**Kick-off: three-legged parallel manipulator for the machine tool group**

The group wants to find out whether a 3-UPU parallel manipulator could carry a machine tool's spindle. In this type, three equal legs join a fixed base to a moving platform. Each leg is a universal joint, a slide and a second universal joint. The group's theory covers the variant whose base-fixed joint axes are radial, level and meet in one point, and likewise on the platform. That geometry is fixed, including its behaviour with equal legs. The platform carries a dummy spindle with a tool stub.

We need one machine. Poses are set one at a time and measured; nothing runs by program.

Targets:
- Travel, with the platform level: a circle of 250 mm diameter at one height, and 60 mm vertically on the centre line.
- Tool payload 2 kg. A hand may push the tool sideways with 200 N without damage.
- With the legs locked and nobody touching it, the platform should stay level within 1 degree. If the geometry prevents this, say by how much.
- No leg may run down while it is being adjusted. Any effort asked of the operator stays under 80 N.
- It stands free on a laboratory bench that can't be drilled, and must not tip under the push. Footing within 850 x 850 mm; moving parts may overhang it. Height up to 1,250 mm above the bench, mass up to 200 kg.
- Finger gaps of 25 mm where moving parts approach fixed ones (ISO 13854).
- The laboratory's measuring ring, 100 mm inside diameter, screws on top of the platform with six M6 on a 124 mm circle.
- Dry indoor air, no coolant or chips.

The budget is 12,000 euros for made and bought parts. Processes and suppliers are open.

The designer's answer:

**Twist, not thrust, sizes the legs**

1. *Load case.* With equal legs, this geometry stops the platform from tilting only through the legs' resistance to twist. A statics estimate for platform and payload gives up to 107 N m of twist a leg, and from 330 N of thrust to 90 N of pull. The 200 N push raises this to 410 N m and 750 N at the corners of the travel. Every joint that carries twist is therefore sized for 410 N m and preloaded, pressed, bonded or wedged.

2. *Joint circles and stroke.* The lower joints lie on a radius of 278 mm and the upper ones on 155 mm, a difference of 123 mm. On 260 mm the lower joints would leave a finger only 14 mm between rod and base disc, and 8 mm behind each yoke. At a height of 485 mm between joint planes, a circle of 125 mm radius needs legs from 485 to √(485² + 248²) = 545 mm. These would give just 61 mm vertically, so the legs run from 485 to 555 mm. That gives 72 mm vertically and a circle of 147 mm radius. A leg then leans at most 35 degrees inward.

**Where the slide sits**

3. *A rod through the lower gimbal.* A telescopic leg between the joints would need no tail below. But its guide, lock and drive would hang far up the leg and swing with it. In the gimbal they stay close to its axes, and the operator always finds them there. The price is height: at the shortest setting the tail reaches 441 mm below the joint. With a 15 mm base plate and a finger's gap, the joints stand 482 mm above the bench.

4. *A worm turned with a key.* Three motors with drives and control would eat into the budget and serve poses that change only now and then. A clamp alone would let the leg drop when opened. A bronze worm of 32 mm pitch diameter and 4.71 mm lead meshes with teeth cut in the rod. Its lead angle is atan(4.71 / 100.5) = 2.7 degrees, so friction holds the leg if its coefficient exceeds about tan 2.7° = 0.05. Under the worst standing twist the slide needs an estimated 7 N m at the key, or 7 / 0.15 = 47 N on a 150 mm lever. Two screws with brass pads then lock the rod.

5. *A vee key against twist.* A parallel key with 0.03 mm of play, 14 mm from the axis, would let the leg turn 2 mrad. A bronze key with a 60 degree vee nose in a groove of the rod can be set free of shake by grinding a shim. At 410 N m the flank bears 410 / 0.0146 = 28 kN on about 40 x 5 mm, or 140 MPa. Key and groove ends also limit the stroke.

**Universal joints without play**

6. *Lower joint.* A 25 mm shaft carries the yoke in two 7005 B angular contact bearings, back to back in one bore with 50 mm spacers. A 30 mm spacer on it holds the yoke 26 mm off its block. The joint's centre then lies 136 mm beyond the nearer bearing, and the leg's 750 N adds 750 x 0.136 = 102 N m at right angles to the 410 N m. Together they make √(410² + 102²) = 422 N m, and a bending stress of 422,000 / 1,534 = 275 MPa, which calls for toughened 42CrMo4. The gimbal block turns in two 6004 bearings 124 mm apart; each takes 410 / 0.124 = 3.3 kN. Four screws on a thrust disc take out the end float.

7. *Upper joint.* Small 6001 ball bearings would fit the 39 mm eye, but stand about 31 mm apart and see 13 kN, several times their static rating. Two 30203 tapered bearings back to back carry it, with an estimated static safety of about 1.6. The cross pin's head slides in one ear of the fork, so a screw can preload the bearings whatever the width tolerances. The fork and its 25 mm shank are one piece.

8. *Leg tube.* An aluminium sleeve is bonded to rod and eye neck. The rod's bond is 35 mm in diameter and 58 mm long; less the rod's keyway, it sees about 4 MPa at 410 N m. A clamped joint could slip; this one also lets the two cross pivots be trued before the adhesive grips.

**A stand that isn't bolted down**

9. *Base plate and column.* On its 148 mm foot alone the machine would tip: 95 kg x 9.81 x 0.074 m = 69 N m, against 200 N x 0.880 m = 176 N m from the push. A steel plate 740 mm square adds 64 kg and a 370 mm lever, giving 577 N m. The column is a 70 x 10 mm tube, stressed to less than 10 MPa.

10. *Platform.* Platform, yokes, gimbal blocks and brackets are aluminium 6061, which keeps the moving weight down. Each platform block has four M8 screws and two 8 mm dowels. The top flange takes the measuring ring, and an M10 screw through it draws up the spindle.

**Making one machine**

- For a single machine, moulds and casting patterns would cost more than they save. Pieces are turned and milled from stock; plate and key shims are laser-cut.
- Foot, column and head are welded; the head's 30 mm neck keeps the weld away from its finished seat.
- The yoke's two bearing seats are bored in line. Bearing spacers are ground in pairs to within 0.005 mm, so that the bearings get only their own preload.
- Rod, journals and pins are ground. Some aluminium is anodised black with its fits masked, the rest stays bare; most steel is oiled or blackened.
- Bought: bearings, locknuts, screws, dowels, feed bushes, washers, worm keys and grease nipples. There are no motors, sensors, cables or hoses.

**Assembly and service**

1. Glue the warning plate to a front corner of the base plate. Weld the column, screw it to the plate, and screw on the base disc.
2. Build each yoke with its shaft, bearings and block on the bench; dowel and screw it under the disc.
3. Build each gimbal block with bushes, collar and bracket. Pass the rod in from below with the worm in its teeth, then fit the vee key on its shim.
4. Bond eye, sleeve and rod. True the cross pivots parallel within 0.02 in 100 and cure for a day, then add the setting collars and the end disc.
5. Build the platform with forks, top flange and spindle.
6. Hang the front leg in its yoke; each trunnion slips in through its ear. Bring the platform on a hoist and pin it. Add the other legs one by one.
7. In service, grease keys and worms. To set a leg, open its two lock screws, wind, measure from collar to sleeve, and lock.

**Check against the brief**

- Travel: met, 2 x (√(555² - 485²) - 123) = 294 mm circle and √(555² - 123²) - √(485² - 123²) = 72 mm vertically, with the platform held level.
- Level within 1 degree: **missed**. Let go near equal legs, the platform may sway 57 mm and tilt 5.5 degrees by estimate, and sway 32 mm at the ends of the travel. The geometry causes this; preload only limits it. Measurements that need a level platform need a brace. The brief fixes this geometry and asks only how far it misses, so release doesn't depend on one. A brace must be open while a leg is wound, because the platform then moves; its stiffness and the room it takes round the spindle have to be worked out. The model has no brace yet. Whenever none holds the platform, its sway can catch a hand; an engraved plate on the base warns of it, but doesn't remove it. Where and how hard the platform can close on a hand has to be worked out before release, and a guard added if it can injure.
- 2 kg payload and 200 N push: sized for, to be tested. The upper bearings, the root of the fork's shank and the guide key have little to spare; the shank's stress with its notch and the bearings' load with preload must be worked out before the test.
- No leg runs down: the worm's angle provides for it; to be tested with greased teeth.
- Effort under 80 N: 47 N estimated, to be tested.
- Tipping: met, 577 N m against 176, plus about 40 from a displaced platform.
- Footing: met, 740 mm square.
- Height: met, 1,122 mm over the screw heads at the top of the travel.
- Mass: met by estimate. The working estimate, used for tipping, is 159 kg; the pieces add up to about 171 kg.
- Finger gaps: under the tails 482 - 441 - 15 = 26 mm, but tolerances of 0.8 mm each on rod and column can take this below 25, so the end disc's boss must become 2 mm shorter. **Missed** below the front leg's bracket: at the longest setting the upper setting collar closes to 234 + 438 - 555 - 100 = 17 mm. The pair must sit 10 mm lower on the rod, with its clearance to stand and other legs checked there. Met at the base disc and its blocks: the lower joints lie 18 mm further out than the 260 mm that would leave 14 and 8 mm. That gives at least 14 + 18 x cos 41° = 28 mm between rod and disc at the extreme, and 8 + 18 = 26 mm behind each yoke.
- Measuring ring: met; the flange has six M6 threads on a 124 mm circle, and the flange screws' heads lie within 94 mm.
- Dry indoor air: met; the joints need no seals against coolant.
- Cost: not costed, so the 12,000 euros are still open; made and bought parts need quotes before release. Hand winding, stock material and catalogue bearings serve it.

design.py (build123d, millimetres) builds the pieces and their assembly, and ends with product, the parts list, where each made piece names the folder of its shop programs. Its other words: bodies: what moves as one, the first standing still; joins: how the copies of a body hold; joints: a tree, each at 0 in the pose drawn; stops: copies that meet at the end of a range; loops: pins that close a linkage; couples: gears, screws, belts and cables; springs: their two ends; order: each copy with the way it comes from, and how far; show: about six seconds of the product at work; carries: the load of its use; yearly: how many are made in a year; spec: the ratings, loads, sizes and flows of such a product; tools: tool points with their payload; tolerances: datums, sizes and fits that matter, by piece. Part 1 of 2:

FILE: design.py
"""3-UPU parallel manipulator: three legs, each a gimbal, a slide wound by hand and a fork, carry a platform with a dummy spindle."""
import math

from build123d import *


# ---- Skeleton. In a leg's frames +x is outward, +y along the cross pivots and +z up the leg.
LEG_ANGLES = (-90, 30, 150)  # front, right, left
BASE_R, PLATFORM_R = 278, 155  # circles of the lower and upper joint centres
AXIS_Z = 482  # lower joint centres above the floor
PLATFORM_AT = (15, -5, 490)  # centre of the upper joints, from the centre of the lower ones
LEG_SHORTEST, LEG_LONGEST = 485, 555  # between joint centres; in any mix the legs clear the stand, and their tails the table, by a finger's 25 mm
ROLL_RANGE, LEAN_RANGE = (-45, 45), (-47, 23)  # a leg's angles from upright, sideways and outward
# Only the legs' resistance to twist keeps the platform from tilting, so each joint that carries twist is preloaded, pressed, bonded or wedged.
# Under the platform and its payload a leg carries up to 107 N m of twist, and from 330 N of thrust to 90 N of pull.
# A hand that pushes the tool sideways with 200 N raises that to at most 410 N m and 750 N, at the corners of the travel.

# ---- Fits and threads
EDGE = 0.5  # lead-in chamfer
BREAK = 0.4  # on a cut edge that a hand meets
CLOSE, SLIP, PILOT = 0.01, 0.02, 0.04  # off a ground pin, off a shaft that slips in, and off a spigot
BUSH_PRESS, GUIDE_PRESS, WORM_PRESS = 0.06, 0.04, 0.03  # interference of a guide bush, the guide key and the worm
K5, P7 = 0.01, 0.03  # of an inner ring, and of a tapered bearing's outer ring
DOWEL_PLAY = 0.04  # on a dowel's hole in the base disc, for the error of its pitch
LOOSE = 0.2  # round a spacer, cap or disc that locates nothing
CLAMP_GAP = 0.5  # under a cover whose spigot clamps a bearing
SHORT, RUNOUT = 0.5, 2  # a journal or pilot ends short of the face beyond it, and a thread's relief begins inside the last bearing, so that the nut clamps the stack
PITCH = {4: 0.7, 5: 0.8, 6: 1, 8: 1.25, 10: 1.5, 25: 1.5}
TAP_DRILL = {4: 3.3, 5: 4.2, 6: 5, 8: 6.8, 10: 8.5}
CLEARANCE = {4: 4.5, 5: 5.5, 6: 6.6, 8: 9, 10: 11}
COUNTERBORE = {4: 8, 5: 10, 6: 11, 8: 14}
SUNK = {4: 5, 5: 6, 6: 7, 8: 9}  # depth of a counterbore
COUNTERSINK = 2.24  # times the thread, ISO 10642
GIMBAL_BORE, GIMBAL_D, GIMBAL_B = 20, 42, 12  # bearing 6004
GIMBAL_INNER, GIMBAL_OUTER = 26, 36  # what abuts its inner ring ends here, and what abuts its outer ring begins here
PIVOT_BORE, PIVOT_D, PIVOT_B = 25, 47, 12  # angular contact bearing 7005 B; a pair is matched for preload between spacers of one length
PIVOT_INNER, PIVOT_OUTER = 31, 41  # its abutments
PIVOT_THREAD_L, PIVOT_NUT_H = 14, 10.5  # for the nut GUK M25 x 1.5
CONE_BORE, CUP_D, TAPER_T, CONE_B, CUP_B, CUP_ABUT = 17, 40, 13.25, 12, 11, 34  # tapered roller bearing 30203

# ---- Stand
TABLE_W, TABLE_R = 740, 5
TABLE_T = 15
WARNING_L, WARNING_W, WARNING_T, WARNING_R = 100, 50, 1, 3
WARNING_AT = (300, -330)  # a front corner of the table, which no tail comes near
FOOT_D, FOOT_T, FOOT_HUB_D, FOOT_H, FOOT_BOLT_R = 148, 30, 100, 86, 64
FOOT_SOCKET_D, FOOT_FLOOR, FOOT_BORE = 70.4, 46, 50
COLUMN_D = 70
COLUMN_WALL = 10
HEAD_D, HEAD_T, HEAD_SPIGOT_D, HEAD_BOLT_R, HEAD_BOLT_START, HEAD_CENTRE_D = 110, 15, 66, 44, 15, 8
HEAD_NECK, HEAD_PLUG_D, HEAD_PLUG = 30, 49.5, 12
DISC_D, DISC_T, DISC_FLAT = 320, 35, 152
DISC_FIXTURE = (134, 22)  # tapped holes beside each flat
BLOCK_L, BLOCK_W, BLOCK_H = 82, 90, 80
BLOCK_SCREW_X, BLOCK_DOWEL_X, BLOCK_SCREW_Y = (-11, -71), -41, 35
BLOCK_LIP, BLOCK_SPACER = 4, 50
COVER_D, COVER_T, COVER_BOLT_R = 70, 8, 30
BLOCK_DOWEL_D, BLOCK_DOWEL_L, BLOCK_DOWEL_IN = 8, 50, 16
COLUMN_L = AXIS_Z + BLOCK_H / 2 - HEAD_T - HEAD_NECK - TABLE_T - FOOT_FLOOR
BLOCK_STACK = 2 * PIVOT_B + BLOCK_SPACER
COVER_SPIGOT = BLOCK_L - BLOCK_LIP - BLOCK_STACK + CLAMP_GAP

# ---- Lower gimbal
YOKE_W, YOKE_H, YOKE_GAP, YOKE_BACK, YOKE_INNER = 160, 80, 112, 100, 78
YOKE_OUTER_R, YOKE_INNER_R = 52, 26
YOKE_HEAD_D, YOKE_HEAD_AF = 40, 12
SHAFT_HEAD_T, SHAFT_SOCKET, CHIP_ROOM = 5, 8, 4
YOKE_SPACER_D, YOKE_SPACER_T = 44, 7
YOKE_SPACER_L = BASE_R - YOKE_BACK - DISC_FLAT + BLOCK_LIP
CAP_D, CAP_T, CAP_BOLT_R, CAP_PRELOAD_R, PRELOAD_L = 80, 9, 34, 15, 30
CAP_REGISTER_D, CAP_SPIGOT, THRUST_T, THRUST_RECESS = 44, 3, 7, 1.5
TRUNNION_FLANGE_D, TRUNNION_FLANGE_T, TRUNNION_SHOULDER = 40, 12, 4
TRUNNION_PILOT_D, TRUNNION_PILOT_L, TRUNNION_SUNK = 30, 4, 9.5
GIMBAL_W, GIMBAL_R, GIMBAL_TOP, GIMBAL_BOTTOM = 80, 18, 35, -48
BUSH_D, BUSH_L, BUSH_FLANGE_D, BUSH_FLANGE_T, BUSH_RECESS = 42, 15, 48, 10, 10.5
COLLAR_D, COLLAR_T, COLLAR_BOLT_R, LOCK_Z = 80, 25, 33, 17
LOCK_ANGLES, LOCK_L = (30, -30), 20  # outward, where a spanner is free at any lean, and opposite the guide key
DRAG_ANGLES, DRAG_L = (150, 210, 270), 12
COLLAR_BORE, PAD_D, PAD_L, DRAG_PAD_L, LOCK_TAPPED = 35.5, 4.9, 8.5, 5, 17
SPRING_D, SPRING_WIRE, SPRING_COILS, SPRING_FREE, SPRING_L = 4.8, 0.9, 7, 14, 11  # behind a drag pad: 16 N/mm, 48 N as fitted
GUIDE_Z, GUIDE_D, GUIDE_FACE, GUIDE_L = -7, 50, 18, 40  # the key's plug, its face from the rod's axis, and its nose at the groove's floor
GUIDE_FLANK, GUIDE_FLOOR, GUIDE_DEPTH = 30, 6, 7  # the rod's vee groove
GUIDE_BACK = 0.02  # how far the key is set back from it for grease
GUIDE_FLANGE_D, GUIDE_FLANGE_W, GUIDE_FLANGE_T, GUIDE_SHIM_T = 78, 56, 8, 2
GUIDE_SCREW_XY, GUIDE_JACK_Y, GREASE_D, GREASE_L = (15, 29), 32, 3, 18  # the key's screws, its two threads for jacking it out, and the way of the grease
BRACKET_IN, BRACKET_OUT, BRACKET_W, BRACKET_T, BRACKET_R, BRACKET_BEVEL = 47, 113, 100, 52, 2, 34
SEAT_X, SEAT_D, SEAT_DEPTH, PLUG_T = 82, 32, 8, 4
BRACKET_HOLE_X, BRACKET_HOLE_Z = -9, -35  # a tapped hole in each side
BRACKET_BORE, BRACKET_SCREW_XY, BRACKET_SUNK = 37, 27, 24
POCKET_X, POCKET_L, POCKET_W, POCKET_DEPTH, POCKET_R = 87, 36, 84, 30, 10
BEARING_Y = GIMBAL_W / 2 + TRUNNION_FLANGE_T + TRUNNION_SHOULDER
CAP_REGISTER_L = YOKE_W / 2 - BEARING_Y - GIMBAL_B + SHORT

# ---- Feed: a worm in the bracket, in rack teeth on the rod
MODULE, PRESSURE_ANGLE, RACK_LINE, RACK_GAPS = 1.5, 20, 16, 21  # the rack's pitch line from the rod's axis
WORM_D, WORM_L, WORM_GAP, WORM_BEVEL = 32, 24, 1.3, 3.5  # its pitch diameter; the gap at its root leaves 0.3 of backlash
FEED_D, FEED_PLAY, FEED_HOLE, FEED_AF, FEED_SOCKET, FEED_SUNK = 10, 0.03, 11, 5, 7, 0.5  # the worm's shaft, and its hexagon socket in the collar's top
WORM_KEY_W, WORM_KEY_L, WORM_KEY_IN, WORM_KEY_OUT = 3, 16, 1.8, 1.4  # parallel key DIN 6885 A, and its keyways in shaft and worm
WORM_KEYWAY_W = 3.06  # D10 at its widest, checked with a slip gauge: the key seats in the shaft only, and the worm on its bore
FEED_BUSH_D, FEED_BUSH_L, FEED_FLANGE_D, FEED_FLANGE_T = 13, 10, 16, 1.5  # flanged bush ISO 2795
WASHER_T, WORM_FLOAT = 1.2, 0.3  # support ring DIN 988 S
BAY_D, LID_X, LID_L, LID_W, LID_T, LID_R = 38, 41, 44, 76, 9, 9  # the worm's bay and its cover
LID_SCREW_X, LID_SCREW_Y, LID_SUNK = (39, 55), 30, 5.5
LEAD, DEDENDUM = math.pi * MODULE, 1.25 * MODULE
WORM_X = RACK_LINE + WORM_D / 2
WORM_SEAT = LID_T + FEED_FLANGE_T + WASHER_T  # the worm's lower end, over the bracket's underside
WORM_Z = GIMBAL_BOTTOM - BRACKET_T + WORM_SEAT
BAY_DEPTH = WORM_SEAT + WORM_L + WASHER_T + WORM_FLOAT + FEED_FLANGE_T

# ---- Leg
ROD_D, SLEEVE_KEYWAY, KEYWAY_W, KEYWAY_DEPTH = 35, (6, -156), 8, 4  # the keyway runs out at the top, and vents the sleeve as the rod goes in
KEYWAY_BREAK = 0.9  # the depth of the keyway's chamfer under the rod's crown; it takes 0.4 off each flank
TIP_BREAK = 0.25  # off the tips of the rack's teeth
ROD_L = 640  # as long as the mill travels; the end disc's hub and boss carry the tail on
ROD_PLAY = 0.08  # pressing the bushes in takes half of it; in the sleeve it is the room for the adhesive, on the neck too
SLEEVE_D, SLEEVE_L, SLEEVE_TOP, SLEEVE_SCREW_Z, SLEEVE_SET_Z = 54, 218, 74, -14, (-191, -171)
SLEEVE_SOCKET, SLEEVE_BORE, SLEEVE_SET_L = 58, 24, 16
DOGS, DOG_IN, DOG_PLAY = {6: 4, 5: 3.5}, 2, 0.5  # the set screws' points by thread, ISO 4028, and their seats in the keyway's floor
NECK_D, NECK_SCREW_Z, SPOT_DEPTH = 30, -53, 1
NECK_IN = 80  # how deep it sits in the sleeve
STOP_W, STOP_T, STOP_NOSE, STOP_TAIL, STOP_R, STOP_HOLE_X, STOP_HOLE_D = 70, 13, 50, 42, 8, 31, 10
STOP_SLIT, STOP_SCREW_X, STOP_SUNK, STOP_TAPPED = 2, -28, 14, 51
STOPS_SET = ((-438, 66), (-470, 40), (-533, 22))  # each leg's pair of stop collars: its place on the rod, and its turn
END_HUB, END_T, END_BOSS, END_BEVEL, END_TURNS = 6, 12, 34, 2, (25, 40, 25)
END_SPIGOT_D, END_SPIGOT_L, END_SUNK = 20, 5, 32
END_L = END_HUB + END_T + END_BOSS
ROD_TOP = SLEEVE_TOP + SLEEVE_L - SLEEVE_SOCKET  # below the upper joint
GUIDE_KEYWAY = (ROD_TOP + GUIDE_Z - LEG_SHORTEST + GUIDE_L / 2, ROD_TOP + GUIDE_Z - LEG_LONGEST - GUIDE_L / 2)
GUIDE_ROOT = ROD_D / 2 - GUIDE_DEPTH  # the groove's floor, from the rod's axis
GUIDE_PLUG, GUIDE_NOSE = GIMBAL_W / 2 + GUIDE_SHIM_T - GUIDE_FACE - GUIDE_BACK, GUIDE_FACE - GUIDE_ROOT - SHORT
RACK_MIDDLE = ROD_TOP + WORM_Z + WORM_L / 2 - (LEG_SHORTEST + LEG_LONGEST) / 2  # its middle gap, on the rod

# ---- Upper joint
EYE_D, EYE_W, EYE_SHANK, EYE_BASE, EYE_BLEND = 47, 39, 32, 26, 9
EYE_SPAN, EYE_ROOM = 41, 1  # over the two inner rings, and what the fork's gap has to spare on the side of the pin's head
FORK_W, FORK_H, FORK_BACK, FORK_OUTER_R, PIN_LOCK_Y, PIN_LOCK_L = 66, 47, 52, 14, -27, 16
FORK_INNER, FORK_INNER_R, FORK_FLARE, SHANK_FILLET = 31, 8, (6, 1.5), 2
SHIM_D, SHIM_T, SHIM_NOSE = 38, 4, 1.5
PIN_D, PIN_HEAD_D, PIN_IN, PIN_FLAT, PIN_FLAT_W = 12, 24, 7, 11, 6
FORK_GAP = EYE_SPAN + EYE_ROOM
CUP_Y = EYE_SPAN / 2 - TAPER_T  # the shoulders in the eye
NECK_END = SLEEVE_TOP + NECK_IN

# ---- Platform
PLATE_D, PLATE_T, PLATE_FLAT = 220, 26, 102
LUG_L, LUG_W, LUG_H, LUG_COVER_T = 44, 80, 54, 9
LUG_SCREW_X, LUG_DOWEL_X, LUG_SCREW_Y, LUG_SPACER, LUG_COVER_SCREW, LUG_COVER_H = (-9, -35), -22, 32, 12, (23, 20), 53
LUG_COVER_FLOOR = 2
LUG_DOWEL_D, LUG_DOWEL_L, LUG_DOWEL_IN, LUG_PUNCH_D = 8, 30, 14, 5  # a hole under each dowel lets out the air, and takes a punch
HUB_D, HUB_H, TOP_AF, TOP_T, TOP_TURN, TOP_BOLT_R, TOP_FIXTURE_R, TOP_CORNER_R = 106, 24, 145, 16, 75, 42, 62, 3
REGISTER_D, REGISTER_L, TOP_BORE_D, TOP_BORE_L = 60, 8, 30, 12
SPINDLE_STEPS = ((68, 79), (56, 26), (32, 10))  # diameter and length, from the platform down
TOOL_STEPS = ((26, 45), (20, 10))
TOOL_SHANK_D, TOOL_SHANK_L, TOOL_FLAT, TOOL_SET_Z = 16, 24, 7, -5
SPINDLE_L = sum(length for _, length in SPINDLE_STEPS)
LUG_LIP = FORK_BACK + SHIM_T - (PLATFORM_R - PLATE_FLAT)
LUG_STACK = 2 * PIVOT_B + LUG_SPACER
LUG_SPIGOT = LUG_L - LUG_LIP - LUG_STACK + CLAMP_GAP

# Thread lengths of the blind tapped holes
TAPPED = {"cover": 12, "cap": 14, "collar": 12, "key": 17, "bracket": 14, "block": 16, "plug": 10, "neck": 14, "pin": 12, "lug": 20, "lid": 18, "nipple": 8, "fixture": 10, "side": 8, "top": 17, "draw": 20, "rod": 22}


# ---- Features
DOWN = Rot(180, 0, 0)


def ring_of(radius, count, start=0):
    """Points on a bolt circle."""
    return [(radius * math.cos(a := math.radians(start + 360 * k / count)), radius * math.sin(a)) for k in range(count)]


def pairs(xs, y):
    """Points on both sides of the x axis."""
    return [(x, side * y) for x in xs for side in (1, -1)]


def on_legs(points, shift=0):
    """The same points, moved outward by shift, at each of the three legs."""
    turns = [math.radians(a) for a in LEG_ANGLES]
    return [((x + shift) * math.cos(a) - y * math.sin(a), (x + shift) * math.sin(a) + y * math.cos(a)) for a in turns for x, y in points]


def face_at(origin, normal):
    """A work plane whose x lies level, or along +x if it looks up or down."""
    normal = Vector(normal)
    return Plane(origin, x_dir=(1, 0, 0) if abs(normal.Z) > 0.5 else Vector(0, 0, 1).cross(normal), z_dir=normal)


def radial(angle, radius, z):
    """The work plane of a radial hole."""
    out = Vector(math.cos(math.radians(angle)), math.sin(math.radians(angle)), 0)
    return face_at(out * radius + Vector(0, 0, z), out)


def hole(d, depth, lead=0.0):
    """A hole down from each current place, with a chamfer at its mouth."""
    Cylinder(d / 2, depth, align=(Align.CENTER, Align.CENTER, Align.MAX), mode=Mode.SUBTRACT)
    if lead:
        Cone(d / 2, d / 2 + lead, lead, align=(Align.CENTER, Align.CENTER, Align.MAX), mode=Mode.SUBTRACT)


def drilled_for(size, depth):
    """Depth of the tap drill for a blind thread."""
    return depth + math.ceil(3 * PITCH[size])


def tapped(size, depth, lead=0.0):
    hole(size, depth, lead)
    hole(TAP_DRILL[size], drilled_for(size, depth))


def counterbored(size, through, sunk=None, lead=0.0):
    hole(CLEARANCE[size], through)
    hole(COUNTERBORE[size], sunk or SUNK[size], lead)


def rims(part, axis=Axis.Z):
    """The outlines of a plate's two faces."""
    faces = part.faces().filter_by(axis).sort_by(axis)
    return faces[0].outer_wire().edges() + faces[-1].outer_wire().edges()


def outline(top, steps, inside=False, edge=EDGE):
    """One side of a turned piece as (radius, z) points from its top down. Steps are (diameter, length) or (diameter, length, chamfer); outer corners are chamfered."""
    way, points, z = -1 if inside else 1, [], top
    for k, (d, length, *own) in enumerate(steps):
        r, c = d / 2, own[0] if own else edge
        above, below = (min(c, max(way * (d - steps[n][0]) / 2, 0)) if 0 <= n < len(steps) else c for n in (k - 1, k + 1))
        points += [(r - way * above, z), (r, z - above), (r, z - length + below), (r - way * below, z - length)]
        z -= length
    return [p for k, p in enumerate(points) if k == 0 or math.dist(p, points[k - 1]) > 1e-6]


def turned(top, steps, bores=None, edge=EDGE, place=Location()):
    """Revolves the half section between the outside's steps and the bore's, about the z of place."""
    outer = outline(top, steps, edge=edge)
    inner = outline(top, bores, True, edge) if bores else [(0, top), (0, outer[-1][1])]
    with BuildSketch(Plane.XZ) as half:
        Polygon(*reversed(outer), *inner, align=None)
    revolve(place * half.sketch, Axis.Z.located(place))


def hexagon(across_flats):
    """With flats toward +x and -x."""
    with BuildSketch() as shape:
        RegularPolygon(across_flats / 2, 6, major_radius=False, rotation=30)
    return shape.sketch


def broach_pilot(across_flats):
    return round(1.02 * across_flats, 1)


def broached(z, across_flats, depth):
    """A hexagon socket down from z, over its pilot hole, which goes deeper for the chips."""
    with Locations((0, 0, z)):
        hole(broach_pilot(across_flats), depth + CHIP_ROOM, EDGE)
    extrude(Pos(0, 0, z) * hexagon(across_flats), -depth, mode=Mode.SUBTRACT)


def keyway(place, length, width, depth, flank=0):
    """A round-ended slot along a shaft, whose sides lean in by flank."""
    with BuildSketch(place) as slot:
        SlotOverall(length, width, rotation=90)
    extrude(slot.sketch, depth, dir=-place.z_dir, taper=flank, mode=Mode.SUBTRACT)


def vee_slot(length, height):
    """The guide's vee, so high over its floor; length is the floor's."""
    more = 2 * height * math.tan(math.radians(GUIDE_FLANK))
    return length + more, GUIDE_FLOOR + more


def tooth_gap(root, width):
    """The section between two teeth as (x, z) points: so wide at x = root, and opening toward +x."""
    depth = DEDENDUM + 2 * MODULE
    mouth = width / 2 + depth * math.tan(math.radians(PRESSURE_ANGLE))
    return [(root, -width / 2), (root + depth, -mouth), (root + depth, mouth), (root, width / 2)]


def centre_hole(d):
    """A 60 degree centre hole at each current place."""
    Cone(0, d / 2, d / 2 / math.tan(math.radians(30)), align=(Align.CENTER, Align.CENTER, Align.MAX), mode=Mode.SUBTRACT)


def disc_outline(d, flat):
    """A circle with a flat toward each leg."""
    with BuildSketch() as disc:
        Circle(d / 2)
        with PolarLocations(flat, 3, LEG_ANGLES[0]):
            Rectangle(d, d, align=(Align.MIN, Align.CENTER), mode=Mode.SUBTRACT)
    return disc.sketch


def clevis(height, width, gap, back, inner, outer_r, inner_r, gap_y=0):
    """A U that opens toward +x, its ears round about the y axis."""
    with BuildSketch(Plane.XZ) as side:
        Circle(height / 2)
        Rectangle(back, height, align=(Align.MAX, Align.CENTER))
    extrude(side.sketch, width / 2, both=True)
    with BuildSketch() as plan:
        with Locations((height, 0)):
            RectangleRounded(2 * (back + height), width, outer_r)
        with Locations((height, gap_y)):
            RectangleRounded(2 * (inner + height), gap, inner_r, mode=Mode.SUBTRACT)
    extrude(plan.sketch, height, both=True, mode=Mode.INTERSECT)


def clevis_edges(part):
    """The edges all round a U's inside and outside."""
    seams = part.edges().filter_by(Axis.Z) + part.edges().filter_by(Axis.Y).filter_by(lambda e: e.center().X > -CLOSE)
    return part.edges() - seams


# ---- Stand
def make_table_top():
    with BuildPart() as p:
        with BuildSketch():
            RectangleRounded(TABLE_W, TABLE_W, TABLE_R)
        extrude(amount=TABLE_T)
        chamfer(rims(p.part), EDGE)
        with Locations((0, 0, TABLE_T)), Locations(ring_of(FOOT_BOLT_R, 8)):
            hole(8, TABLE_T)
    return p.part


def make_warning_plate():
    """Engraved, which isn't drawn: PLATFORM SWAYS WHEN LET GO - KEEP HANDS CLEAR"""
    with BuildPart() as p:
        with BuildSketch():
            RectangleRounded(WARNING_L, WARNING_W, WARNING_R)
        extrude(amount=WARNING_T)
        chamfer(p.edges().group_by(Axis.Z)[-1], BREAK)
    return p.part


FOOT = dict(top=FOOT_H, steps=[(FOOT_HUB_D, FOOT_H - FOOT_T), (FOOT_D, FOOT_T)], bores=[(FOOT_SOCKET_D, FOOT_H - FOOT_FLOOR), (FOOT_BORE, FOOT_FLOOR)], edge=1)


def make_foot():
    with BuildPart() as p:
        turned(**FOOT)
        with Locations((0, 0, FOOT_T)), Locations(ring_of(FOOT_BOLT_R, 8)):
            counterbored(8, FOOT_T, lead=BREAK)
    return p.part


def make_column():
    with BuildPart() as p:
        with BuildSketch():
            Circle(COLUMN_D / 2)
            Circle(COLUMN_D / 2 - COLUMN_WALL, mode=Mode.SUBTRACT)
        extrude(amount=COLUMN_L)
    return p.part


HEAD = dict(top=DISC_T, steps=[(HEAD_SPIGOT_D - PILOT, DISC_T), (HEAD_D, HEAD_T), (COLUMN_D, HEAD_NECK, 4), (HEAD_PLUG_D, HEAD_PLUG)], edge=1)  # the neck is bevelled for the weld


def make_column_head():
    with BuildPart() as p:
        turned(**HEAD)
        with Locations((0, 0, DISC_T)):
            centre_hole(HEAD_CENTRE_D)
        with Locations(ring_of(HEAD_BOLT_R, 8, HEAD_BOLT_START)):
            hole(6, HEAD_T)
    return p.part


def make_base_disc():
    with BuildPart() as p:
        extrude(disc_outline(DISC_D, DISC_FLAT), DISC_T)
        chamfer(rims(p.part), EDGE)
        with Locations(face_at((0, 0, 0), (0, 0, -1))):
            hole(HEAD_SPIGOT_D, DISC_T, EDGE)
        with Locations(on_legs(pairs([BLOCK_DOWEL_X], BLOCK_SCREW_Y), DISC_FLAT)), Locations(DOWN):
            hole(BLOCK_DOWEL_D + DOWEL_PLAY, DISC_T, EDGE)
        with Locations((0, 0, DISC_T)):
            hole(HEAD_SPIGOT_D, BREAK, BREAK)
            with Locations(on_legs(pairs([BLOCK_DOWEL_X], BLOCK_SCREW_Y), DISC_FLAT)):
                hole(BLOCK_DOWEL_D + DOWEL_PLAY, BREAK, BREAK)
            with Locations(ring_of(HEAD_BOLT_R, 8, HEAD_BOLT_START)):
                counterbored(6, DISC_T, lead=BREAK)
            with Locations(on_legs(pairs(BLOCK_SCREW_X, BLOCK_SCREW_Y), DISC_FLAT)):
                counterbored(8, DISC_T, lead=BREAK)
            with Locations(on_legs(pairs(DISC_FIXTURE[:1], DISC_FIXTURE[1]))):
                tapped(5, TAPPED["fixture"], BREAK)
    return p.part


def make_base_block():
    """Carries axis 1. Both bearings sit in one bore, back to back; their two spacers are ground as a pair."""
    with BuildPart() as p:
        Box(BLOCK_L, BLOCK_W, BLOCK_H, align=(Align.MAX, Align.CENTER, Align.CENTER))
        with Locations(face_at((-BLOCK_L, 0, 0), (-1, 0, 0))):
            hole(PIVOT_D, BLOCK_L - BLOCK_LIP, EDGE)
            hole(PIVOT_OUTER, BLOCK_L)
            with Locations(ring_of(COVER_BOLT_R, 4, 45)):
                tapped(4, TAPPED["cover"])
        with Locations((0, 0, BLOCK_H / 2)):
            with Locations(pairs(BLOCK_SCREW_X, BLOCK_SCREW_Y)):
                tapped(8, TAPPED["block"])
            with Locations(pairs([BLOCK_DOWEL_X], BLOCK_SCREW_Y)):
                hole(BLOCK_DOWEL_D, BLOCK_DOWEL_IN + 1, EDGE)
    return p.part


BASE_COVER = dict(top=COVER_T, steps=[(COVER_D, COVER_T), (PIVOT_D - PILOT, COVER_SPIGOT)], bores=[(PIVOT_OUTER, COVER_T + COVER_SPIGOT)])


def make_base_cover():
    with BuildPart() as p:
        turned(**BASE_COVER)
        with Locations((0, 0, COVER_T)), Locations(ring_of(COVER_BOLT_R, 4, 45)):
            hole(CLEARANCE[4], COVER_T)
    return p.part


def spacer(d, bore, length):
    return dict(top=length, steps=[(d, length)], bores=[(bore, length)], edge=0.3)


SPACERS = {
    "base_inner": spacer(PIVOT_INNER, PIVOT_BORE + LOOSE, BLOCK_SPACER),
    "base_outer": spacer(PIVOT_D - LOOSE, PIVOT_OUTER, BLOCK_SPACER),
    "lug_inner": spacer(PIVOT_INNER, PIVOT_BORE + LOOSE, LUG_SPACER),
    "lug_outer": spacer(PIVOT_D - LOOSE, PIVOT_OUTER, LUG_SPACER),
}


def make_spacer(kind):
    with BuildPart() as p:
        turned(**SPACERS[kind])
    return p.part


def make_base_inner_spacer():
    return make_spacer("base_inner")


def make_base_outer_spacer():
    return make_spacer("base_outer")


def make_platform_inner_spacer():
    return make_spacer("lug_inner")


def make_platform_outer_spacer():
    return make_spacer("lug_outer")


# ---- Lower gimbal
def make_yoke():
    with BuildPart() as p:
        clevis(YOKE_H, YOKE_W, YOKE_GAP, YOKE_BACK, YOKE_INNER, YOKE_OUTER_R, YOKE_INNER_R)
        chamfer(clevis_edges(p.part), BREAK)
        with Locations(face_at((0, YOKE_W / 2, 0), (0, 1, 0)), face_at((0, -YOKE_W / 2, 0), (0, -1, 0))):
            hole(CAP_REGISTER_D, CAP_REGISTER_L, EDGE)
            with Locations((0, 0, -CAP_REGISTER_L)):
                hole(GIMBAL_D, YOKE_W / 2 - CAP_REGISTER_L, EDGE)
            with Locations(ring_of(CAP_BOLT_R, 8)):
                tapped(4, TAPPED["cap"])
        with Locations(face_at((-YOKE_BACK, 0, 0), (-1, 0, 0))):
            hole(PIVOT_BORE, YOKE_BACK - YOKE_INNER, EDGE)
    return p.part


def pivot_end(length):
    """The journal under a stack of that length, the thread's relief and the thread."""
    pitch = PITCH[PIVOT_BORE]
    return [(PIVOT_BORE + K5, length - RUNOUT), (PIVOT_BORE - 1.5 * pitch, 2 * pitch), (PIVOT_BORE, PIVOT_THREAD_L - 2 * pitch, 0.75 * pitch)]


YOKE_GRIP = YOKE_BACK - YOKE_INNER + YOKE_SPACER_L + BLOCK_STACK
YOKE_SHAFT = dict(top=SHAFT_HEAD_T, steps=[(YOKE_HEAD_D, SHAFT_HEAD_T), (PIVOT_BORE - 1, 2), *pivot_end(YOKE_GRIP - 2)])


def make_yoke_shaft():
    """One diameter through yoke and bearings, with no step where it is bent; z = 0 under the head."""
    with BuildPart() as p:
        turned(**YOKE_SHAFT)
        broached(SHAFT_HEAD_T, YOKE_HEAD_AF, SHAFT_SOCKET)  # for the key that holds it against its nut
    return p.part


YOKE_SPACER = dict(top=YOKE_SPACER_L, steps=[(PIVOT_INNER, YOKE_SPACER_L - YOKE_SPACER_T), (YOKE_SPACER_D, YOKE_SPACER_T)], bores=[(PIVOT_BORE + LOOSE, YOKE_SPACER_L)], edge=0.3)


def make_yoke_spacer():
    with BuildPart() as p:
        turned(**YOKE_SPACER)
    return p.part


TRUNNION = dict(top=TRUNNION_FLANGE_T + TRUNNION_SHOULDER + GIMBAL_B - SHORT,
                steps=[(GIMBAL_BORE + K5, GIMBAL_B - SHORT - 2), (GIMBAL_BORE - 1, 2), (GIMBAL_INNER, TRUNNION_SHOULDER), (TRUNNION_FLANGE_D, TRUNNION_FLANGE_T),
                       (TRUNNION_PILOT_D - SLIP, TRUNNION_PILOT_L)])


def make_trunnion():
    """Goes in through the yoke's ear with its bearing on it; a pilot centres it, and one screw draws its flange to the gimbal block"""
    with BuildPart() as p:
        turned(**TRUNNION)
        with Locations((0, 0, TRUNNION["top"])):
            counterbored(8, TRUNNION["top"] + TRUNNION_PILOT_L, TRUNNION_SUNK)
    return p.part


CAP = dict(top=CAP_T, steps=[(CAP_D, CAP_T, 0.8), (CAP_REGISTER_D - LOOSE, CAP_SPIGOT)])


def make_bearing_cap():
    with BuildPart() as p:
        turned(**CAP)
        with Locations((0, 0, CAP_T)):
            with Locations(ring_of(CAP_BOLT_R, 8)):
                counterbored(4, CAP_T, lead=BREAK)
            with Locations(ring_of(CAP_PRELOAD_R, 4, 45)):
                hole(4, CAP_T + CAP_SPIGOT)
    return p.part


THRUST = dict(top=THRUST_T, steps=[(CAP_REGISTER_D - LOOSE, THRUST_T)])


def make_thrust_disc():
    """The preload screws press its rim on the outer ring; its recess clears the inner ring"""
    with BuildPart() as p:
        turned(**THRUST)
        with Locations((0, 0, THRUST_T)):
            hole(GIMBAL_OUTER, THRUST_RECESS)
    return p.part


COLLAR_POINTS = ring_of(COLLAR_BOLT_R, 6)[1:]  # the worm's shaft takes the sixth place
GUIDE_POINTS = pairs((GUIDE_SCREW_XY[0], -GUIDE_SCREW_XY[0]), GUIDE_SCREW_XY[1])


def make_gimbal_block():
    with BuildPart() as p:
        with BuildSketch(Plane.XY.offset(GIMBAL_BOTTOM)):
            RectangleRounded(GIMBAL_W, GIMBAL_W, GIMBAL_R)
        extrude(amount=GIMBAL_TOP - GIMBAL_BOTTOM)
        with Locations((0, 0, GIMBAL_TOP)):
            hole(BUSH_D, GIMBAL_TOP - GIMBAL_BOTTOM, EDGE)
            with Locations(COLLAR_POINTS):
                tapped(4, TAPPED["collar"])
            with Locations((WORM_X, 0)):
                hole(FEED_HOLE, GIMBAL_TOP - GIMBAL_BOTTOM)
        with Locations(face_at((0, 0, GIMBAL_BOTTOM), (0, 0, -1))):
            hole(BUSH_D, EDGE, EDGE)
            with GridLocations(2 * BRACKET_SCREW_XY, 2 * BRACKET_SCREW_XY, 2, 2):
                tapped(6, TAPPED["bracket"])
        with Locations(radial(90, GIMBAL_W / 2, 0), radial(-90, GIMBAL_W / 2, 0)):
            hole(TRUNNION_PILOT_D, TRUNNION_PILOT_L + SHORT, EDGE)
            hole(8, GIMBAL_W / 2)
        with Locations(radial(180, GIMBAL_W / 2, GUIDE_Z)):
            hole(GUIDE_D, GIMBAL_W / 2 - GUIDE_FACE + 1, 1)
            with Locations(GUIDE_POINTS):
                tapped(6, TAPPED["key"])
    return p.part


BUSH = dict(top=BUSH_FLANGE_T, steps=[(BUSH_FLANGE_D - PILOT, BUSH_FLANGE_T), (BUSH_D + BUSH_PRESS, BUSH_L)], bores=[(ROD_D, BUSH_FLANGE_T + BUSH_L)])


def make_guide_bush():
    """Its flange is the pilot of the lock collar above, and of the bracket below."""
    with BuildPart() as p:
        turned(**BUSH)
    return p.part


COLLAR = dict(top=COLLAR_T, steps=[(COLLAR_D, COLLAR_T)], bores=[(COLLAR_BORE, COLLAR_T - BUSH_RECESS), (BUSH_FLANGE_D, BUSH_RECESS)])


def make_lock_collar():
    with BuildPart() as p:
        turned(**COLLAR)
        with Locations((0, 0, COLLAR_T)):
            with Locations(COLLAR_POINTS):
                counterbored(4, COLLAR_T)
            with Locations((WORM_X, 0)):
                hole(FEED_HOLE, COLLAR_T)
        with Locations(*(radial(a, COLLAR_D / 2, LOCK_Z) for a in LOCK_ANGLES + DRAG_ANGLES)):
            hole(6, LOCK_TAPPED)
            hole(TAP_DRILL[6], COLLAR_D / 2)
    return p.part


PAD = dict(top=PAD_L, steps=[(PAD_D, PAD_L)], edge=0.3)
DRAG_PAD = dict(top=DRAG_PAD_L, steps=[(PAD_D, DRAG_PAD_L)], edge=0.3)


def make_lock_pad():
    with BuildPart() as p:
        turned(**PAD)
    return p.part


def make_drag_pad():
    """A spring presses it on the rod; the three keep the rod from shaking in its bushes while the lock is open"""
    with BuildPart() as p:
        turned(**DRAG_PAD)
    return p.part


def make_drag_spring():
    with BuildPart() as p:
        turned(SPRING_L, [(SPRING_D, SPRING_L)], [(SPRING_D - 2 * SPRING_WIRE, SPRING_L)], edge=0)
    return p.part


def guide_outline():
    with BuildSketch() as plan:
        Circle(GUIDE_FLANGE_D / 2)
        Rectangle(GUIDE_FLANGE_W, 2 * GUIDE_FLANGE_D, mode=Mode.INTERSECT)
    return plan.sketch


GUIDE = dict(top=GUIDE_PLUG, steps=[(GUIDE_D + GUIDE_PRESS, GUIDE_PLUG), (GUIDE_FLANGE_D, GUIDE_FLANGE_T, 0)])


def make_guide_key():
    """A bronze plug, pressed into a bore of the gimbal block. Its vee nose runs in the rod's groove, carries the leg's twist and ends the stroke:
    37 MPa on a flank while it slides, 140 MPa at 410 N m. Four screws at 8 N m draw it home on its shim, while the vee turns it into line"""
    with BuildPart() as p:
        turned(**GUIDE)
        extrude(guide_outline(), GUIDE_PLUG, both=True, mode=Mode.INTERSECT)
        with BuildSketch(Plane.XY.offset(GUIDE_PLUG)):
            SlotOverall(*vee_slot(GUIDE_L, GUIDE_FACE - GUIDE_ROOT), rotation=90)
        extrude(amount=GUIDE_NOSE, taper=GUIDE_FLANK)
        with Locations(face_at((0, 0, -GUIDE_FLANGE_T), (0, 0, -1))):
            with Locations(GUIDE_POINTS):
                hole(CLEARANCE[6], GUIDE_FLANGE_T)
            with Locations(pairs([0], GUIDE_JACK_Y)):
                hole(6, GUIDE_FLANGE_T)
            hole(6, TAPPED["nipple"])
            hole(TAP_DRILL[6], GUIDE_FLANGE_T + GUIDE_PLUG + GUIDE_NOSE - GREASE_L + 2)
        with Locations((0, 0, GUIDE_PLUG + GUIDE_NOSE)):
            hole(GREASE_D, GREASE_L)
    return p.part


def make_key_shim():
    """Ground at fitting, until the rod slides without shake; the lock screws then wedge the groove on the key"""
    with BuildPart() as p:
        extrude(guide_outline(), -GUIDE_SHIM_T)
        hole(GUIDE_D + 1, GUIDE_SHIM_T)
        with Locations(GUIDE_POINTS):
            hole(CLEARANCE[6], GUIDE_SHIM_T)
    return p.part


def make_drive_bracket():
    """Hangs under the gimbal block and houses the worm; no motor is fitted to its seat. The bevels clear the yoke's corners."""
    with BuildPart() as p:
        with BuildSketch(), Locations(((BRACKET_OUT - BRACKET_IN) / 2, 0)):
            RectangleRounded(BRACKET_OUT + BRACKET_IN, BRACKET_W, BRACKET_R)
        extrude(amount=-BRACKET_T)
        with BuildSketch(Plane.XY.offset(-BRACKET_T)), Locations((POCKET_X, 0)):
            RectangleRounded(POCKET_L, POCKET_W, POCKET_R)
        extrude(amount=POCKET_DEPTH, mode=Mode.SUBTRACT)
        with BuildSketch(Plane.XY.offset(-BRACKET_T)), Locations((LID_X, 0)):
            RectangleRounded(LID_L, LID_W, LID_R)
        extrude(amount=LID_T, mode=Mode.SUBTRACT)
        chamfer(p.edges().group_by(Axis.Z)[0] + p.edges().group_by(Axis.Z)[-1], BREAK)
        with BuildSketch(Plane.XZ.offset(GIMBAL_W / 2), Plane.XZ.offset(-BRACKET_W / 2)):
            Polygon((-BRACKET_IN, 0), (-BRACKET_IN, -BRACKET_BEVEL), (BRACKET_BEVEL - BRACKET_IN, 0), align=None)
        extrude(amount=(BRACKET_W - GIMBAL_W) / 2, mode=Mode.SUBTRACT)
        for side in (1, -1):
            with BuildSketch(Plane((-BRACKET_IN, side * BRACKET_W / 2, -BRACKET_BEVEL), x_dir=(0, -1, 0), z_dir=(1, 0, 1))):
                Rectangle(BREAK * math.sqrt(2), BREAK * math.sqrt(2), rotation=45)
            extrude(amount=BRACKET_BEVEL * math.sqrt(2) + BREAK, mode=Mode.SUBTRACT)
        hole(BRACKET_BORE, BRACKET_T)
        hole(BUSH_FLANGE_D, BUSH_RECESS, EDGE)
        with Locations((SEAT_X, 0)):
            hole(SEAT_D, SEAT_DEPTH, 1)
            tapped(4, SEAT_DEPTH + TAPPED["plug"])
        with Locations(*(face_at((BRACKET_HOLE_X, side * BRACKET_W / 2, BRACKET_HOLE_Z), (0, side, 0)) for side in (1, -1))):
            tapped(5, TAPPED["side"])
        with Locations(face_at((0, 0, -BRACKET_T), (0, 0, -1))):
            hole(BRACKET_BORE, BREAK, BREAK)
            with GridLocations(2 * BRACKET_SCREW_XY, 2 * BRACKET_SCREW_XY, 2, 2):
                counterbored(6, BRACKET_T, BRACKET_SUNK, BREAK)
        with Locations(face_at((WORM_X, 0, -BRACKET_T), (0, 0, -1))):
            hole(BAY_D, BAY_DEPTH, BREAK)
            with Locations((0, 0, -BAY_DEPTH)):
                hole(FEED_BUSH_D, BRACKET_T - BAY_DEPTH, EDGE)
        with Locations(face_at((0, 0, LID_T - BRACKET_T), (0, 0, -1))), Locations(pairs(LID_SCREW_X, LID_SCREW_Y)):
            tapped(5, TAPPED["lid"])
    return p.part


PLUG = dict(top=PLUG_T, steps=[(SEAT_D - 0.3, PLUG_T)], bores=[(CLEARANCE[4], PLUG_T, 0)])


def make_seat_plug():
    with BuildPart() as p:
        turned(**PLUG)
    return p.part


# ---- Feed
WORM = dict(top=WORM_L, steps=[(WORM_D + 2 * MODULE, WORM_L, WORM_BEVEL)], bores=[(FEED_D, WORM_L)])


def make_feed_worm():
    """One right-hand start. At its lead angle of 2.7 degrees it holds the leg by itself, against thrust and pull; four turns bear at once"""
    root = WORM_D / 2 - DEDENDUM
    with BuildPart() as p:
        turned(**WORM)
        with BuildSketch(Plane.XZ) as gap:
            Polygon(*tooth_gap(root, WORM_GAP), align=None)
        with BuildLine() as path:
            Helix(LEAD, LEAD, root)
        turn = sweep(gap.sketch, path.line, is_frenet=True, mode=Mode.PRIVATE)
        for k in range(-1, math.ceil(WORM_L / LEAD) + 1):
            add(Pos(0, 0, k * LEAD) * turn, mode=Mode.SUBTRACT)
        Box(FEED_D / 2 + WORM_KEY_OUT, WORM_KEYWAY_W, WORM_L, align=(Align.MIN, Align.CENTER, Align.MIN), mode=Mode.SUBTRACT)
    return p.part


FEED_TOP, FEED_END = GIMBAL_TOP + COLLAR_T - FEED_SUNK - WORM_Z, WORM_SEAT - FEED_SUNK
FEED = dict(top=FEED_TOP, steps=[(FEED_D - FEED_PLAY, FEED_TOP - WORM_L), (FEED_D + WORM_PRESS, WORM_L), (FEED_D - FEED_PLAY, FEED_END)])


def make_feed_shaft():
    """Runs up through the gimbal block, and takes a 5 mm hexagon key between the two lock screws; z = 0 at the worm's lower end"""
    with BuildPart() as p:
        turned(**FEED)
        broached(FEED_TOP, FEED_AF, FEED_SOCKET)
        keyway(radial(0, FEED_D, WORM_L / 2), WORM_KEY_L, WORM_KEY_W, FEED_D / 2 + WORM_KEY_IN)
    return p.part


def lid_outline():
    with BuildSketch() as plan, Locations((LID_X, 0)):
        RectangleRounded(LID_L - LOOSE, LID_W - LOOSE, LID_R)
    return plan.sketch


def make_feed_cover():
    """Carries the worm's lower bush, and so the leg's load. It centres itself on the shaft before its screws are tightened; they hold 3 kN sideways, against the worm's 1.3"""
    with BuildPart() as p:
        extrude(lid_outline(), LID_T)
        chamfer(rims(p.part), EDGE)
        with Locations((WORM_X, 0, LID_T)):
            hole(FEED_BUSH_D, LID_T, EDGE)
        with Locations(DOWN), Locations(pairs(LID_SCREW_X, LID_SCREW_Y)):
            counterbored(5, LID_T, LID_SUNK, BREAK)
    return p.part


# ---- Leg
ROD = dict(top=0, steps=[(ROD_D - ROD_PLAY, ROD_L)], edge=1)


def make_rod():
    """The sleeve's set screws seat in the floor of the outer keyway; the guide key runs in the vee groove on the inner side, and the worm in the teeth on the outer.
    The edges of the groove are stoned, and the tips of the teeth broken, to spare bushes and hands; neither is drawn"""
    with BuildPart() as p:
        turned(**ROD)
        with Locations(face_at((0, 0, -ROD_L), (0, 0, -1))):
            hole(END_SPIGOT_D, END_SPIGOT_L + 1, EDGE)
            tapped(8, TAPPED["rod"])
        upper, lower = SLEEVE_KEYWAY
        keyway(radial(0, ROD_D / 2, (upper + lower) / 2), upper - lower, KEYWAY_W, KEYWAY_DEPTH)
        keyway(radial(0, ROD_D / 2, (upper + lower) / 2), upper - lower + 2 * KEYWAY_BREAK, KEYWAY_W + 2 * KEYWAY_BREAK, KEYWAY_BREAK, 45)
        for dog, z in zip(DOGS.values(), SLEEVE_SET_Z):
            with Locations(radial(0, ROD_D / 2 - KEYWAY_DEPTH, z + ROD_TOP - SLEEVE_TOP)):
                hole(dog + DOG_PLAY, DOG_IN)
        upper, lower = GUIDE_KEYWAY
        keyway(radial(180, ROD_D / 2, (upper + lower) / 2), *vee_slot(upper - lower, GUIDE_DEPTH), GUIDE_DEPTH, GUIDE_FLANK)
        with BuildSketch(Plane.XZ), Locations((0, RACK_MIDDLE)), GridLocations(0, LEAD, 1, RACK_GAPS):
            Polygon(*tooth_gap(RACK_LINE - DEDENDUM, LEAD / 2 - 2 * DEDENDUM * math.tan(math.radians(PRESSURE_ANGLE))), align=None)
        extrude(amount=ROD_D / 2, both=True, mode=Mode.SUBTRACT)
    return p.part


def stop_outline():
    with BuildSketch() as plan:
        with Locations((STOP_NOSE - STOP_W / 2, 0)):
            Circle(STOP_W / 2)
            Rectangle(STOP_NOSE - STOP_W / 2 + STOP_TAIL, STOP_W, align=(Align.MAX, Align.CENTER))
        fillet(plan.vertices().group_by(Axis.X)[0], STOP_R)
    return plan.sketch


def make_stop_collar():
    with BuildPart() as p:
        extrude(stop_outline(), -STOP_T)
        hole(ROD_D, STOP_T, EDGE)
        with Locations((STOP_HOLE_X, 0)):
            hole(STOP_HOLE_D, STOP_T, EDGE)
        with Locations(face_at((STOP_SCREW_X, -STOP_W / 2, -STOP_T / 2), (0, -1, 0))):
            counterbored(5, STOP_W / 2, STOP_SUNK)
            tapped(5, STOP_TAPPED)
        with Locations(radial(-90, STOP_W / 2, -STOP_T / 2)):
            tapped(4, TAPPED["side"])
        Box(STOP_TAIL, STOP_SLIT, STOP_T, align=(Align.MAX, Align.CENTER, Align.MAX), mode=Mode.SUBTRACT)
    return p.part


def make_end_disc():
    with BuildPart() as p:
        turned(END_SPIGOT_L, [(END_SPIGOT_D - PILOT, END_SPIGOT_L), (ROD_D, END_HUB, BREAK), (ROD_D, END_T + END_BOSS, END_BEVEL)])
        plate = extrude(Pos(0, 0, -END_HUB) * stop_outline(), -END_T, mode=Mode.PRIVATE)
        add(plate.chamfer(BREAK, None, rims(plate)))
        with Locations(face_at((STOP_HOLE_X, 0, -END_HUB), (0, 0, 1)), face_at((STOP_HOLE_X, 0, -END_HUB - END_T), (0, 0, -1))):
            hole(STOP_HOLE_D, END_T, BREAK)
        with Locations(face_at((0, 0, -END_L), (0, 0, -1))):
            counterbored(8, END_L + END_SPIGOT_L, END_SUNK, BREAK)
    return p.part


SLEEVE = dict(top=0, steps=[(SLEEVE_D, SLEEVE_L, 1)],
              bores=[(NECK_D, NECK_IN, 1), (SLEEVE_BORE, SLEEVE_L - SLEEVE_SOCKET - NECK_IN, 0), (ROD_D, SLEEVE_SOCKET, 1)])


def make_sleeve():
    """Slips on neck and rod, and is bonded to both with a slow, high-strength retaining compound: 1 MPa of shear at rest and 4 MPa at 410 N m, without play.
    The screws back the bonds against pull and twist; while they are slack they leave half a degree each way for trueing"""
    with BuildPart() as p:
        turned(**SLEEVE)
        with Locations(radial(0, SLEEVE_D / 2, SLEEVE_SCREW_Z), radial(180, SLEEVE_D / 2, SLEEVE_SCREW_Z)):
            counterbored(5, SLEEVE_D / 2, SPOT_DEPTH)
        for size, z in zip(DOGS, SLEEVE_SET_Z):
            with Locations(radial(0, SLEEVE_D / 2, z)):
                hole(size, SLEEVE_D / 2)
    return p.part


# ---- Upper joint
def eye_outline(length):
    """The ring, and a shank down to length."""
    with BuildSketch() as side:
        Circle(EYE_D / 2)
        Rectangle(EYE_SHANK, length, align=(Align.CENTER, Align.MAX))
        fillet(side.vertices().group_by(Axis.Y)[1], EYE_BLEND)
    return side.sketch


NECK = dict(top=-EYE_BASE, steps=[(NECK_D - ROD_PLAY, NECK_END - EYE_BASE)], edge=0)


def make_eye():
    """Eye and neck in one piece; z = 0 at the upper joint's centre. Its two tapered bearings stand back to back against a rib."""
    with BuildPart() as p:
        extrude(Plane.XZ * eye_outline(EYE_BASE), EYE_W / 2, both=True)
        chamfer(rims(p.part, Axis.Y) + p.edges().filter_by(Axis.Y).group_by(Axis.Z)[0], BREAK)
        turned(**NECK)
        chamfer(p.edges().group_by(Axis.Z)[0], 1)
        with Locations(radial(90, EYE_W / 2, 0), radial(-90, EYE_W / 2, 0)):
            hole(CUP_D - P7, EYE_W / 2 - CUP_Y, EDGE)
            hole(CUP_ABUT, EYE_W / 2)
        with Locations(radial(0, (NECK_D - ROD_PLAY) / 2, NECK_SCREW_Z)):  # a fixture screw, as on the top flange
            hole(COUNTERBORE[4], SPOT_DEPTH)
            tapped(4, TAPPED["neck"])
        with Locations(radial(0, NECK_D, SLEEVE_SCREW_Z - SLEEVE_TOP)):
            hole(5, 2 * NECK_D)
    return p.part


PIN_SLEEVE = dict(top=EYE_W / 2, steps=[(CONE_BORE + K5, EYE_W)], bores=[(PIN_D, EYE_W)])


def make_pin_sleeve():
    """Carries both inner rings, and keeps them in the eye until the pin is in"""
    with BuildPart() as p:
        turned(**PIN_SLEEVE)
    return p.part


PIN = dict(top=EYE_SPAN / 2 + PIN_IN, steps=[(PIN_D - CLOSE, EYE_SPAN + PIN_IN - 2), (PIN_D - 1, 2), (PIN_HEAD_D - CLOSE, (FORK_W - EYE_SPAN) / 2)])


def make_cross_pin():
    """Its head slides in one ear. The screw in its tip draws it on the bearings, and these against the other ear, with 2 kN; the screw on its flat then locks it."""
    with BuildPart() as p:
        turned(**PIN)
        with Locations((0, 0, PIN["top"])):
            tapped(5, TAPPED["pin"])
        with Locations((0, PIN_FLAT, PIN_LOCK_Y)):
            Box(PIN_HEAD_D, PIN_HEAD_D, PIN_FLAT_W, align=(Align.CENTER, Align.MIN, Align.CENTER), mode=Mode.SUBTRACT)
    return p.part


SHANK = dict(top=0, steps=pivot_end(SHIM_T + LUG_STACK))

def make_fork():
    """Fork and shank in one piece, with a fillet at the root."""
    with BuildPart() as p:
        clevis(FORK_H, FORK_W, FORK_GAP, FORK_BACK, FORK_INNER, FORK_OUTER_R, FORK_INNER_R, -EYE_ROOM / 2)
        length, flare = FORK_FLARE  # leads the eye in
        with BuildSketch(), Locations((FORK_H / 2, -EYE_ROOM / 2)):
            Polygon((-length, -FORK_GAP / 2), (0, -FORK_GAP / 2 - flare), (0, FORK_GAP / 2 + flare), (-length, FORK_GAP / 2), align=None)
        extrude(amount=FORK_H, both=True, mode=Mode.SUBTRACT)
        chamfer(clevis_edges(p.part), BREAK)
        root = radial(0, -FORK_BACK, 0).location
        turned(**SHANK, place=root)
        with Locations(root):
            Cylinder(SHANK["steps"][0][0] / 2, SHIM_T, align=(Align.CENTER, Align.CENTER, Align.MAX))
        fillet([e for e in p.edges().filter_by(GeomType.CIRCLE) if (e.arc_center - root.position).length < CLOSE], SHANK_FILLET)
        with Locations(radial(-90, FORK_W / 2, 0)):
            hole(PIN_HEAD_D, FORK_W / 2, EDGE)
            hole(PIN_D, FORK_W / 2 + PIN["top"] + 1)
        with Locations(radial(90, FORK_W / 2, 0)):
            hole(CLEARANCE[5], FORK_W / 2, (COUNTERSINK * 5 - CLEARANCE[5]) / 2)
        with Locations((0, PIN_LOCK_Y, FORK_H / 2)):
            hole(4, FORK_H / 2)
    return p.part


SHIM = dict(top=SHIM_T, steps=[(PIVOT_INNER, SHIM_NOSE), (SHIM_D, SHIM_T - SHIM_NOSE)], bores=[(PIVOT_BORE + LOOSE, SHIM_T)], edge=0.3)


def make_shim_ring():
    """Bridges the shank's fillet, and bears broadly on the fork's back"""
    with BuildPart() as p:
        turned(**SHIM)
        with Locations(DOWN):
            hole(PIVOT_BORE + LOOSE, SHIM_T, SHANK_FILLET)
    return p.part


# ---- Platform
LUG_COVER_POINTS = pairs((LUG_COVER_SCREW[0], -LUG_COVER_SCREW[0]), LUG_COVER_SCREW[1])


def broken_rectangle(width, height):
    with BuildSketch() as plan:
        Rectangle(width, height)
        chamfer(plan.vertices(), BREAK)
    return plan.sketch


def make_platform_block():
    """Carries axis 5. Both bearings sit in one bore, back to back; their two spacers are ground as a pair.
    Its four screws, at 25 N m, hold 370 N m of twist by friction; its dowels are tight in block and platform, and bear 410 N m by themselves"""
    with BuildPart() as p:
        extrude(Plane.YZ * broken_rectangle(LUG_W, LUG_H), -LUG_L)
        chamfer(rims(p.part, Axis.X), BREAK)
        with Locations(radial(180, LUG_L, 0)):
            hole(PIVOT_D, LUG_L - LUG_LIP, EDGE)
            hole(PIVOT_OUTER, LUG_L)
            with Locations(LUG_COVER_POINTS):
                tapped(4, TAPPED["cover"])
        with Locations((0, 0, LUG_H / 2)):
            with Locations(pairs(LUG_SCREW_X, LUG_SCREW_Y)):
                tapped(8, TAPPED["lug"])
            with Locations(pairs([LUG_DOWEL_X], LUG_SCREW_Y)):
                hole(LUG_DOWEL_D, LUG_DOWEL_IN + 1, EDGE)
                hole(LUG_PUNCH_D, LUG_H)
    return p.part


def make_platform_cover():
    with BuildPart() as p:
        extrude(broken_rectangle(LUG_W, LUG_COVER_H), LUG_COVER_T)
        chamfer(rims(p.part), BREAK)
        with BuildSketch():
            Circle((PIVOT_D - PILOT) / 2)
        extrude(amount=-LUG_SPIGOT)
        chamfer(p.edges().group_by(Axis.Z)[0], 0.3)
        with Locations(face_at((0, 0, -LUG_SPIGOT), (0, 0, -1))):
            hole(PIVOT_OUTER, LUG_SPIGOT + LUG_COVER_T - LUG_COVER_FLOOR)  # room for the nut
        with Locations((0, 0, LUG_COVER_T)), Locations(LUG_COVER_POINTS):
            counterbored(4, LUG_COVER_T, lead=BREAK)
    return p.part


PLATE = dict(top=PLATE_T, steps=[(PLATE_D, PLATE_T)], bores=[(REGISTER_D, PLATE_T)])


def make_platform():
    with BuildPart() as p:
        turned(**PLATE)
        flats = extrude(disc_outline(2 * PLATE_D, PLATE_FLAT), PLATE_T, mode=Mode.PRIVATE)
        add(flats.chamfer(EDGE, None, rims(flats)), mode=Mode.INTERSECT)
        with Locations((0, 0, PLATE_T)):
            with Locations(on_legs(pairs(LUG_SCREW_X, LUG_SCREW_Y), PLATE_FLAT)):
                counterbored(8, PLATE_T, lead=BREAK)
            with Locations(ring_of(TOP_BOLT_R, 4, TOP_TURN + 45)):
                tapped(6, TAPPED["top"])
            with Locations(on_legs(pairs([LUG_DOWEL_X], LUG_SCREW_Y), PLATE_FLAT)):
                hole(LUG_DOWEL_D, PLATE_T, EDGE)
    return p.part


TOP = dict(top=HUB_H + TOP_T, steps=[(math.ceil(TOP_AF / math.cos(math.radians(30))), TOP_T, 0), (HUB_D, HUB_H), (REGISTER_D - PILOT, REGISTER_L)],
           bores=[(TOP_BORE_D, TOP_BORE_L), (CLEARANCE[10], HUB_H + TOP_T + REGISTER_L - TOP_BORE_L, 0)])


def top_outline():
    with BuildSketch() as plan:
        RegularPolygon(TOP_AF / 2, 6, major_radius=False)
        fillet(plan.vertices(), TOP_CORNER_R)
    return plan.sketch


def make_top_flange():
    with BuildPart() as p:
        turned(**TOP)
        extrude(top_outline(), HUB_H + TOP_T, both=True, mode=Mode.INTERSECT)
        with Locations((0, 0, HUB_H + TOP_T)):
            with Locations(ring_of(TOP_BOLT_R, 4, 45)):
                hole(CLEARANCE[6], HUB_H + TOP_T)
            with Locations(ring_of(TOP_FIXTURE_R, 6)):
                hole(6, TOP_T)
    return p.part


SPINDLE = dict(top=REGISTER_L, steps=[(REGISTER_D - PILOT, REGISTER_L), *SPINDLE_STEPS], edge=1)


def make_spindle():
    with BuildPart() as p:
        turned(**SPINDLE)
        with Locations((0, 0, REGISTER_L)):
            tapped(10, TAPPED["draw"])
        with Locations(face_at((0, 0, -SPINDLE_L), (0, 0, -1))):
            hole(TOOL_SHANK_D, TOOL_SHANK_L + 2, EDGE)
        with Locations(radial(0, SPINDLE_STEPS[-1][0] / 2, -SPINDLE_L - TOOL_SET_Z)):
            hole(4, SPINDLE_STEPS[-1][0] / 2)
    return p.part


TOOL = dict(top=TOOL_SHANK_L, steps=[(TOOL_SHANK_D - SLIP, TOOL_SHANK_L), *((d, length, 1) for d, length in TOOL_STEPS)])


def make_tool_stub():
    with BuildPart() as p:
        turned(**TOOL)
        with Locations((TOOL_FLAT, 0, -TOOL_SET_Z)):
            Box(TOOL_SHANK_D, TOOL_SHANK_D, PIN_FLAT_W, align=(Align.MIN, Align.CENTER, Align.CENTER), mode=Mode.SUBTRACT)
    return p.part


# ---- Standard parts
def hex_socket(across_flats, top, depth):
    with BuildSketch(Plane.XY.offset(top)) as socket:
        RegularPolygon(across_flats / 2, 6, major_radius=False)
    extrude(socket.sketch, -depth, mode=Mode.SUBTRACT)


def make_cap_screw(d, length):
    """ISO 4762"""
    head, key = {4: (7, 3), 5: (8.5, 4), 6: (10, 5), 8: (13, 6), 10: (16, 8)}[d]
    with BuildPart() as p:
        turned(d, [(head, d, 0), (d, length, min(0.12 * d, 0.6))])
        chamfer(p.edges().group_by(Axis.Z)[-1], 0.09 * d)
        hex_socket(key, d, 0.55 * d)
    return p.part


def make_set_screw(d, length):
    """ISO 4026"""
    with BuildPart() as p:
        turned(0, [(d, length)], edge=0)
        chamfer(p.edges().group_by(Axis.Z)[0], min(0.12 * d, 0.6))
        hex_socket(d / 2, 0, 0.7 * d)
    return p.part


def make_dog_screw(d, length):
    """ISO 4028"""
    with BuildPart() as p:
        turned(0, [(d, length - d / 2), (DOGS[d], d / 2, 0)])
        hex_socket(d / 2, 0, 0.6 * d)
    return p.part


def make_countersunk_screw(d, length):
    """ISO 10642"""
    with BuildPart() as p:
        turned(0, [(d, length)])
        Cone(d / 2, COUNTERSINK * d / 2, (COUNTERSINK - 1) * d / 2, align=(Align.CENTER, Align.CENTER, Align.MAX))
        hex_socket(0.6 * d, 0, 0.45 * d)
    return p.part


def make_hexagon_screw(length):
    """ISO 4017 M6"""
    with BuildPart() as p:
        turned(0, [(6, length)], edge=0)
        chamfer(p.edges().group_by(Axis.Z)[0], 0.6)
        extrude(hexagon(10), 4)
    return p.part


def make_slotted_nut():
    """GUK M25 x 1.5, with a nylon ring."""
    d, face_d, ring_h, slot_w, slot_depth = 38, 32, 3, 5, 2
    with BuildPart() as p:
        turned(PIVOT_NUT_H, [(face_d, ring_h), (d, PIVOT_NUT_H - ring_h - EDGE), (face_d, EDGE, 0)], [(PIVOT_BORE, PIVOT_NUT_H, 0)])
        with PolarLocations(d / 2, 4):
            Box(2 * slot_depth, slot_w, PIVOT_NUT_H, align=(Align.CENTER, Align.CENTER, Align.MIN), mode=Mode.SUBTRACT)
    return p.part
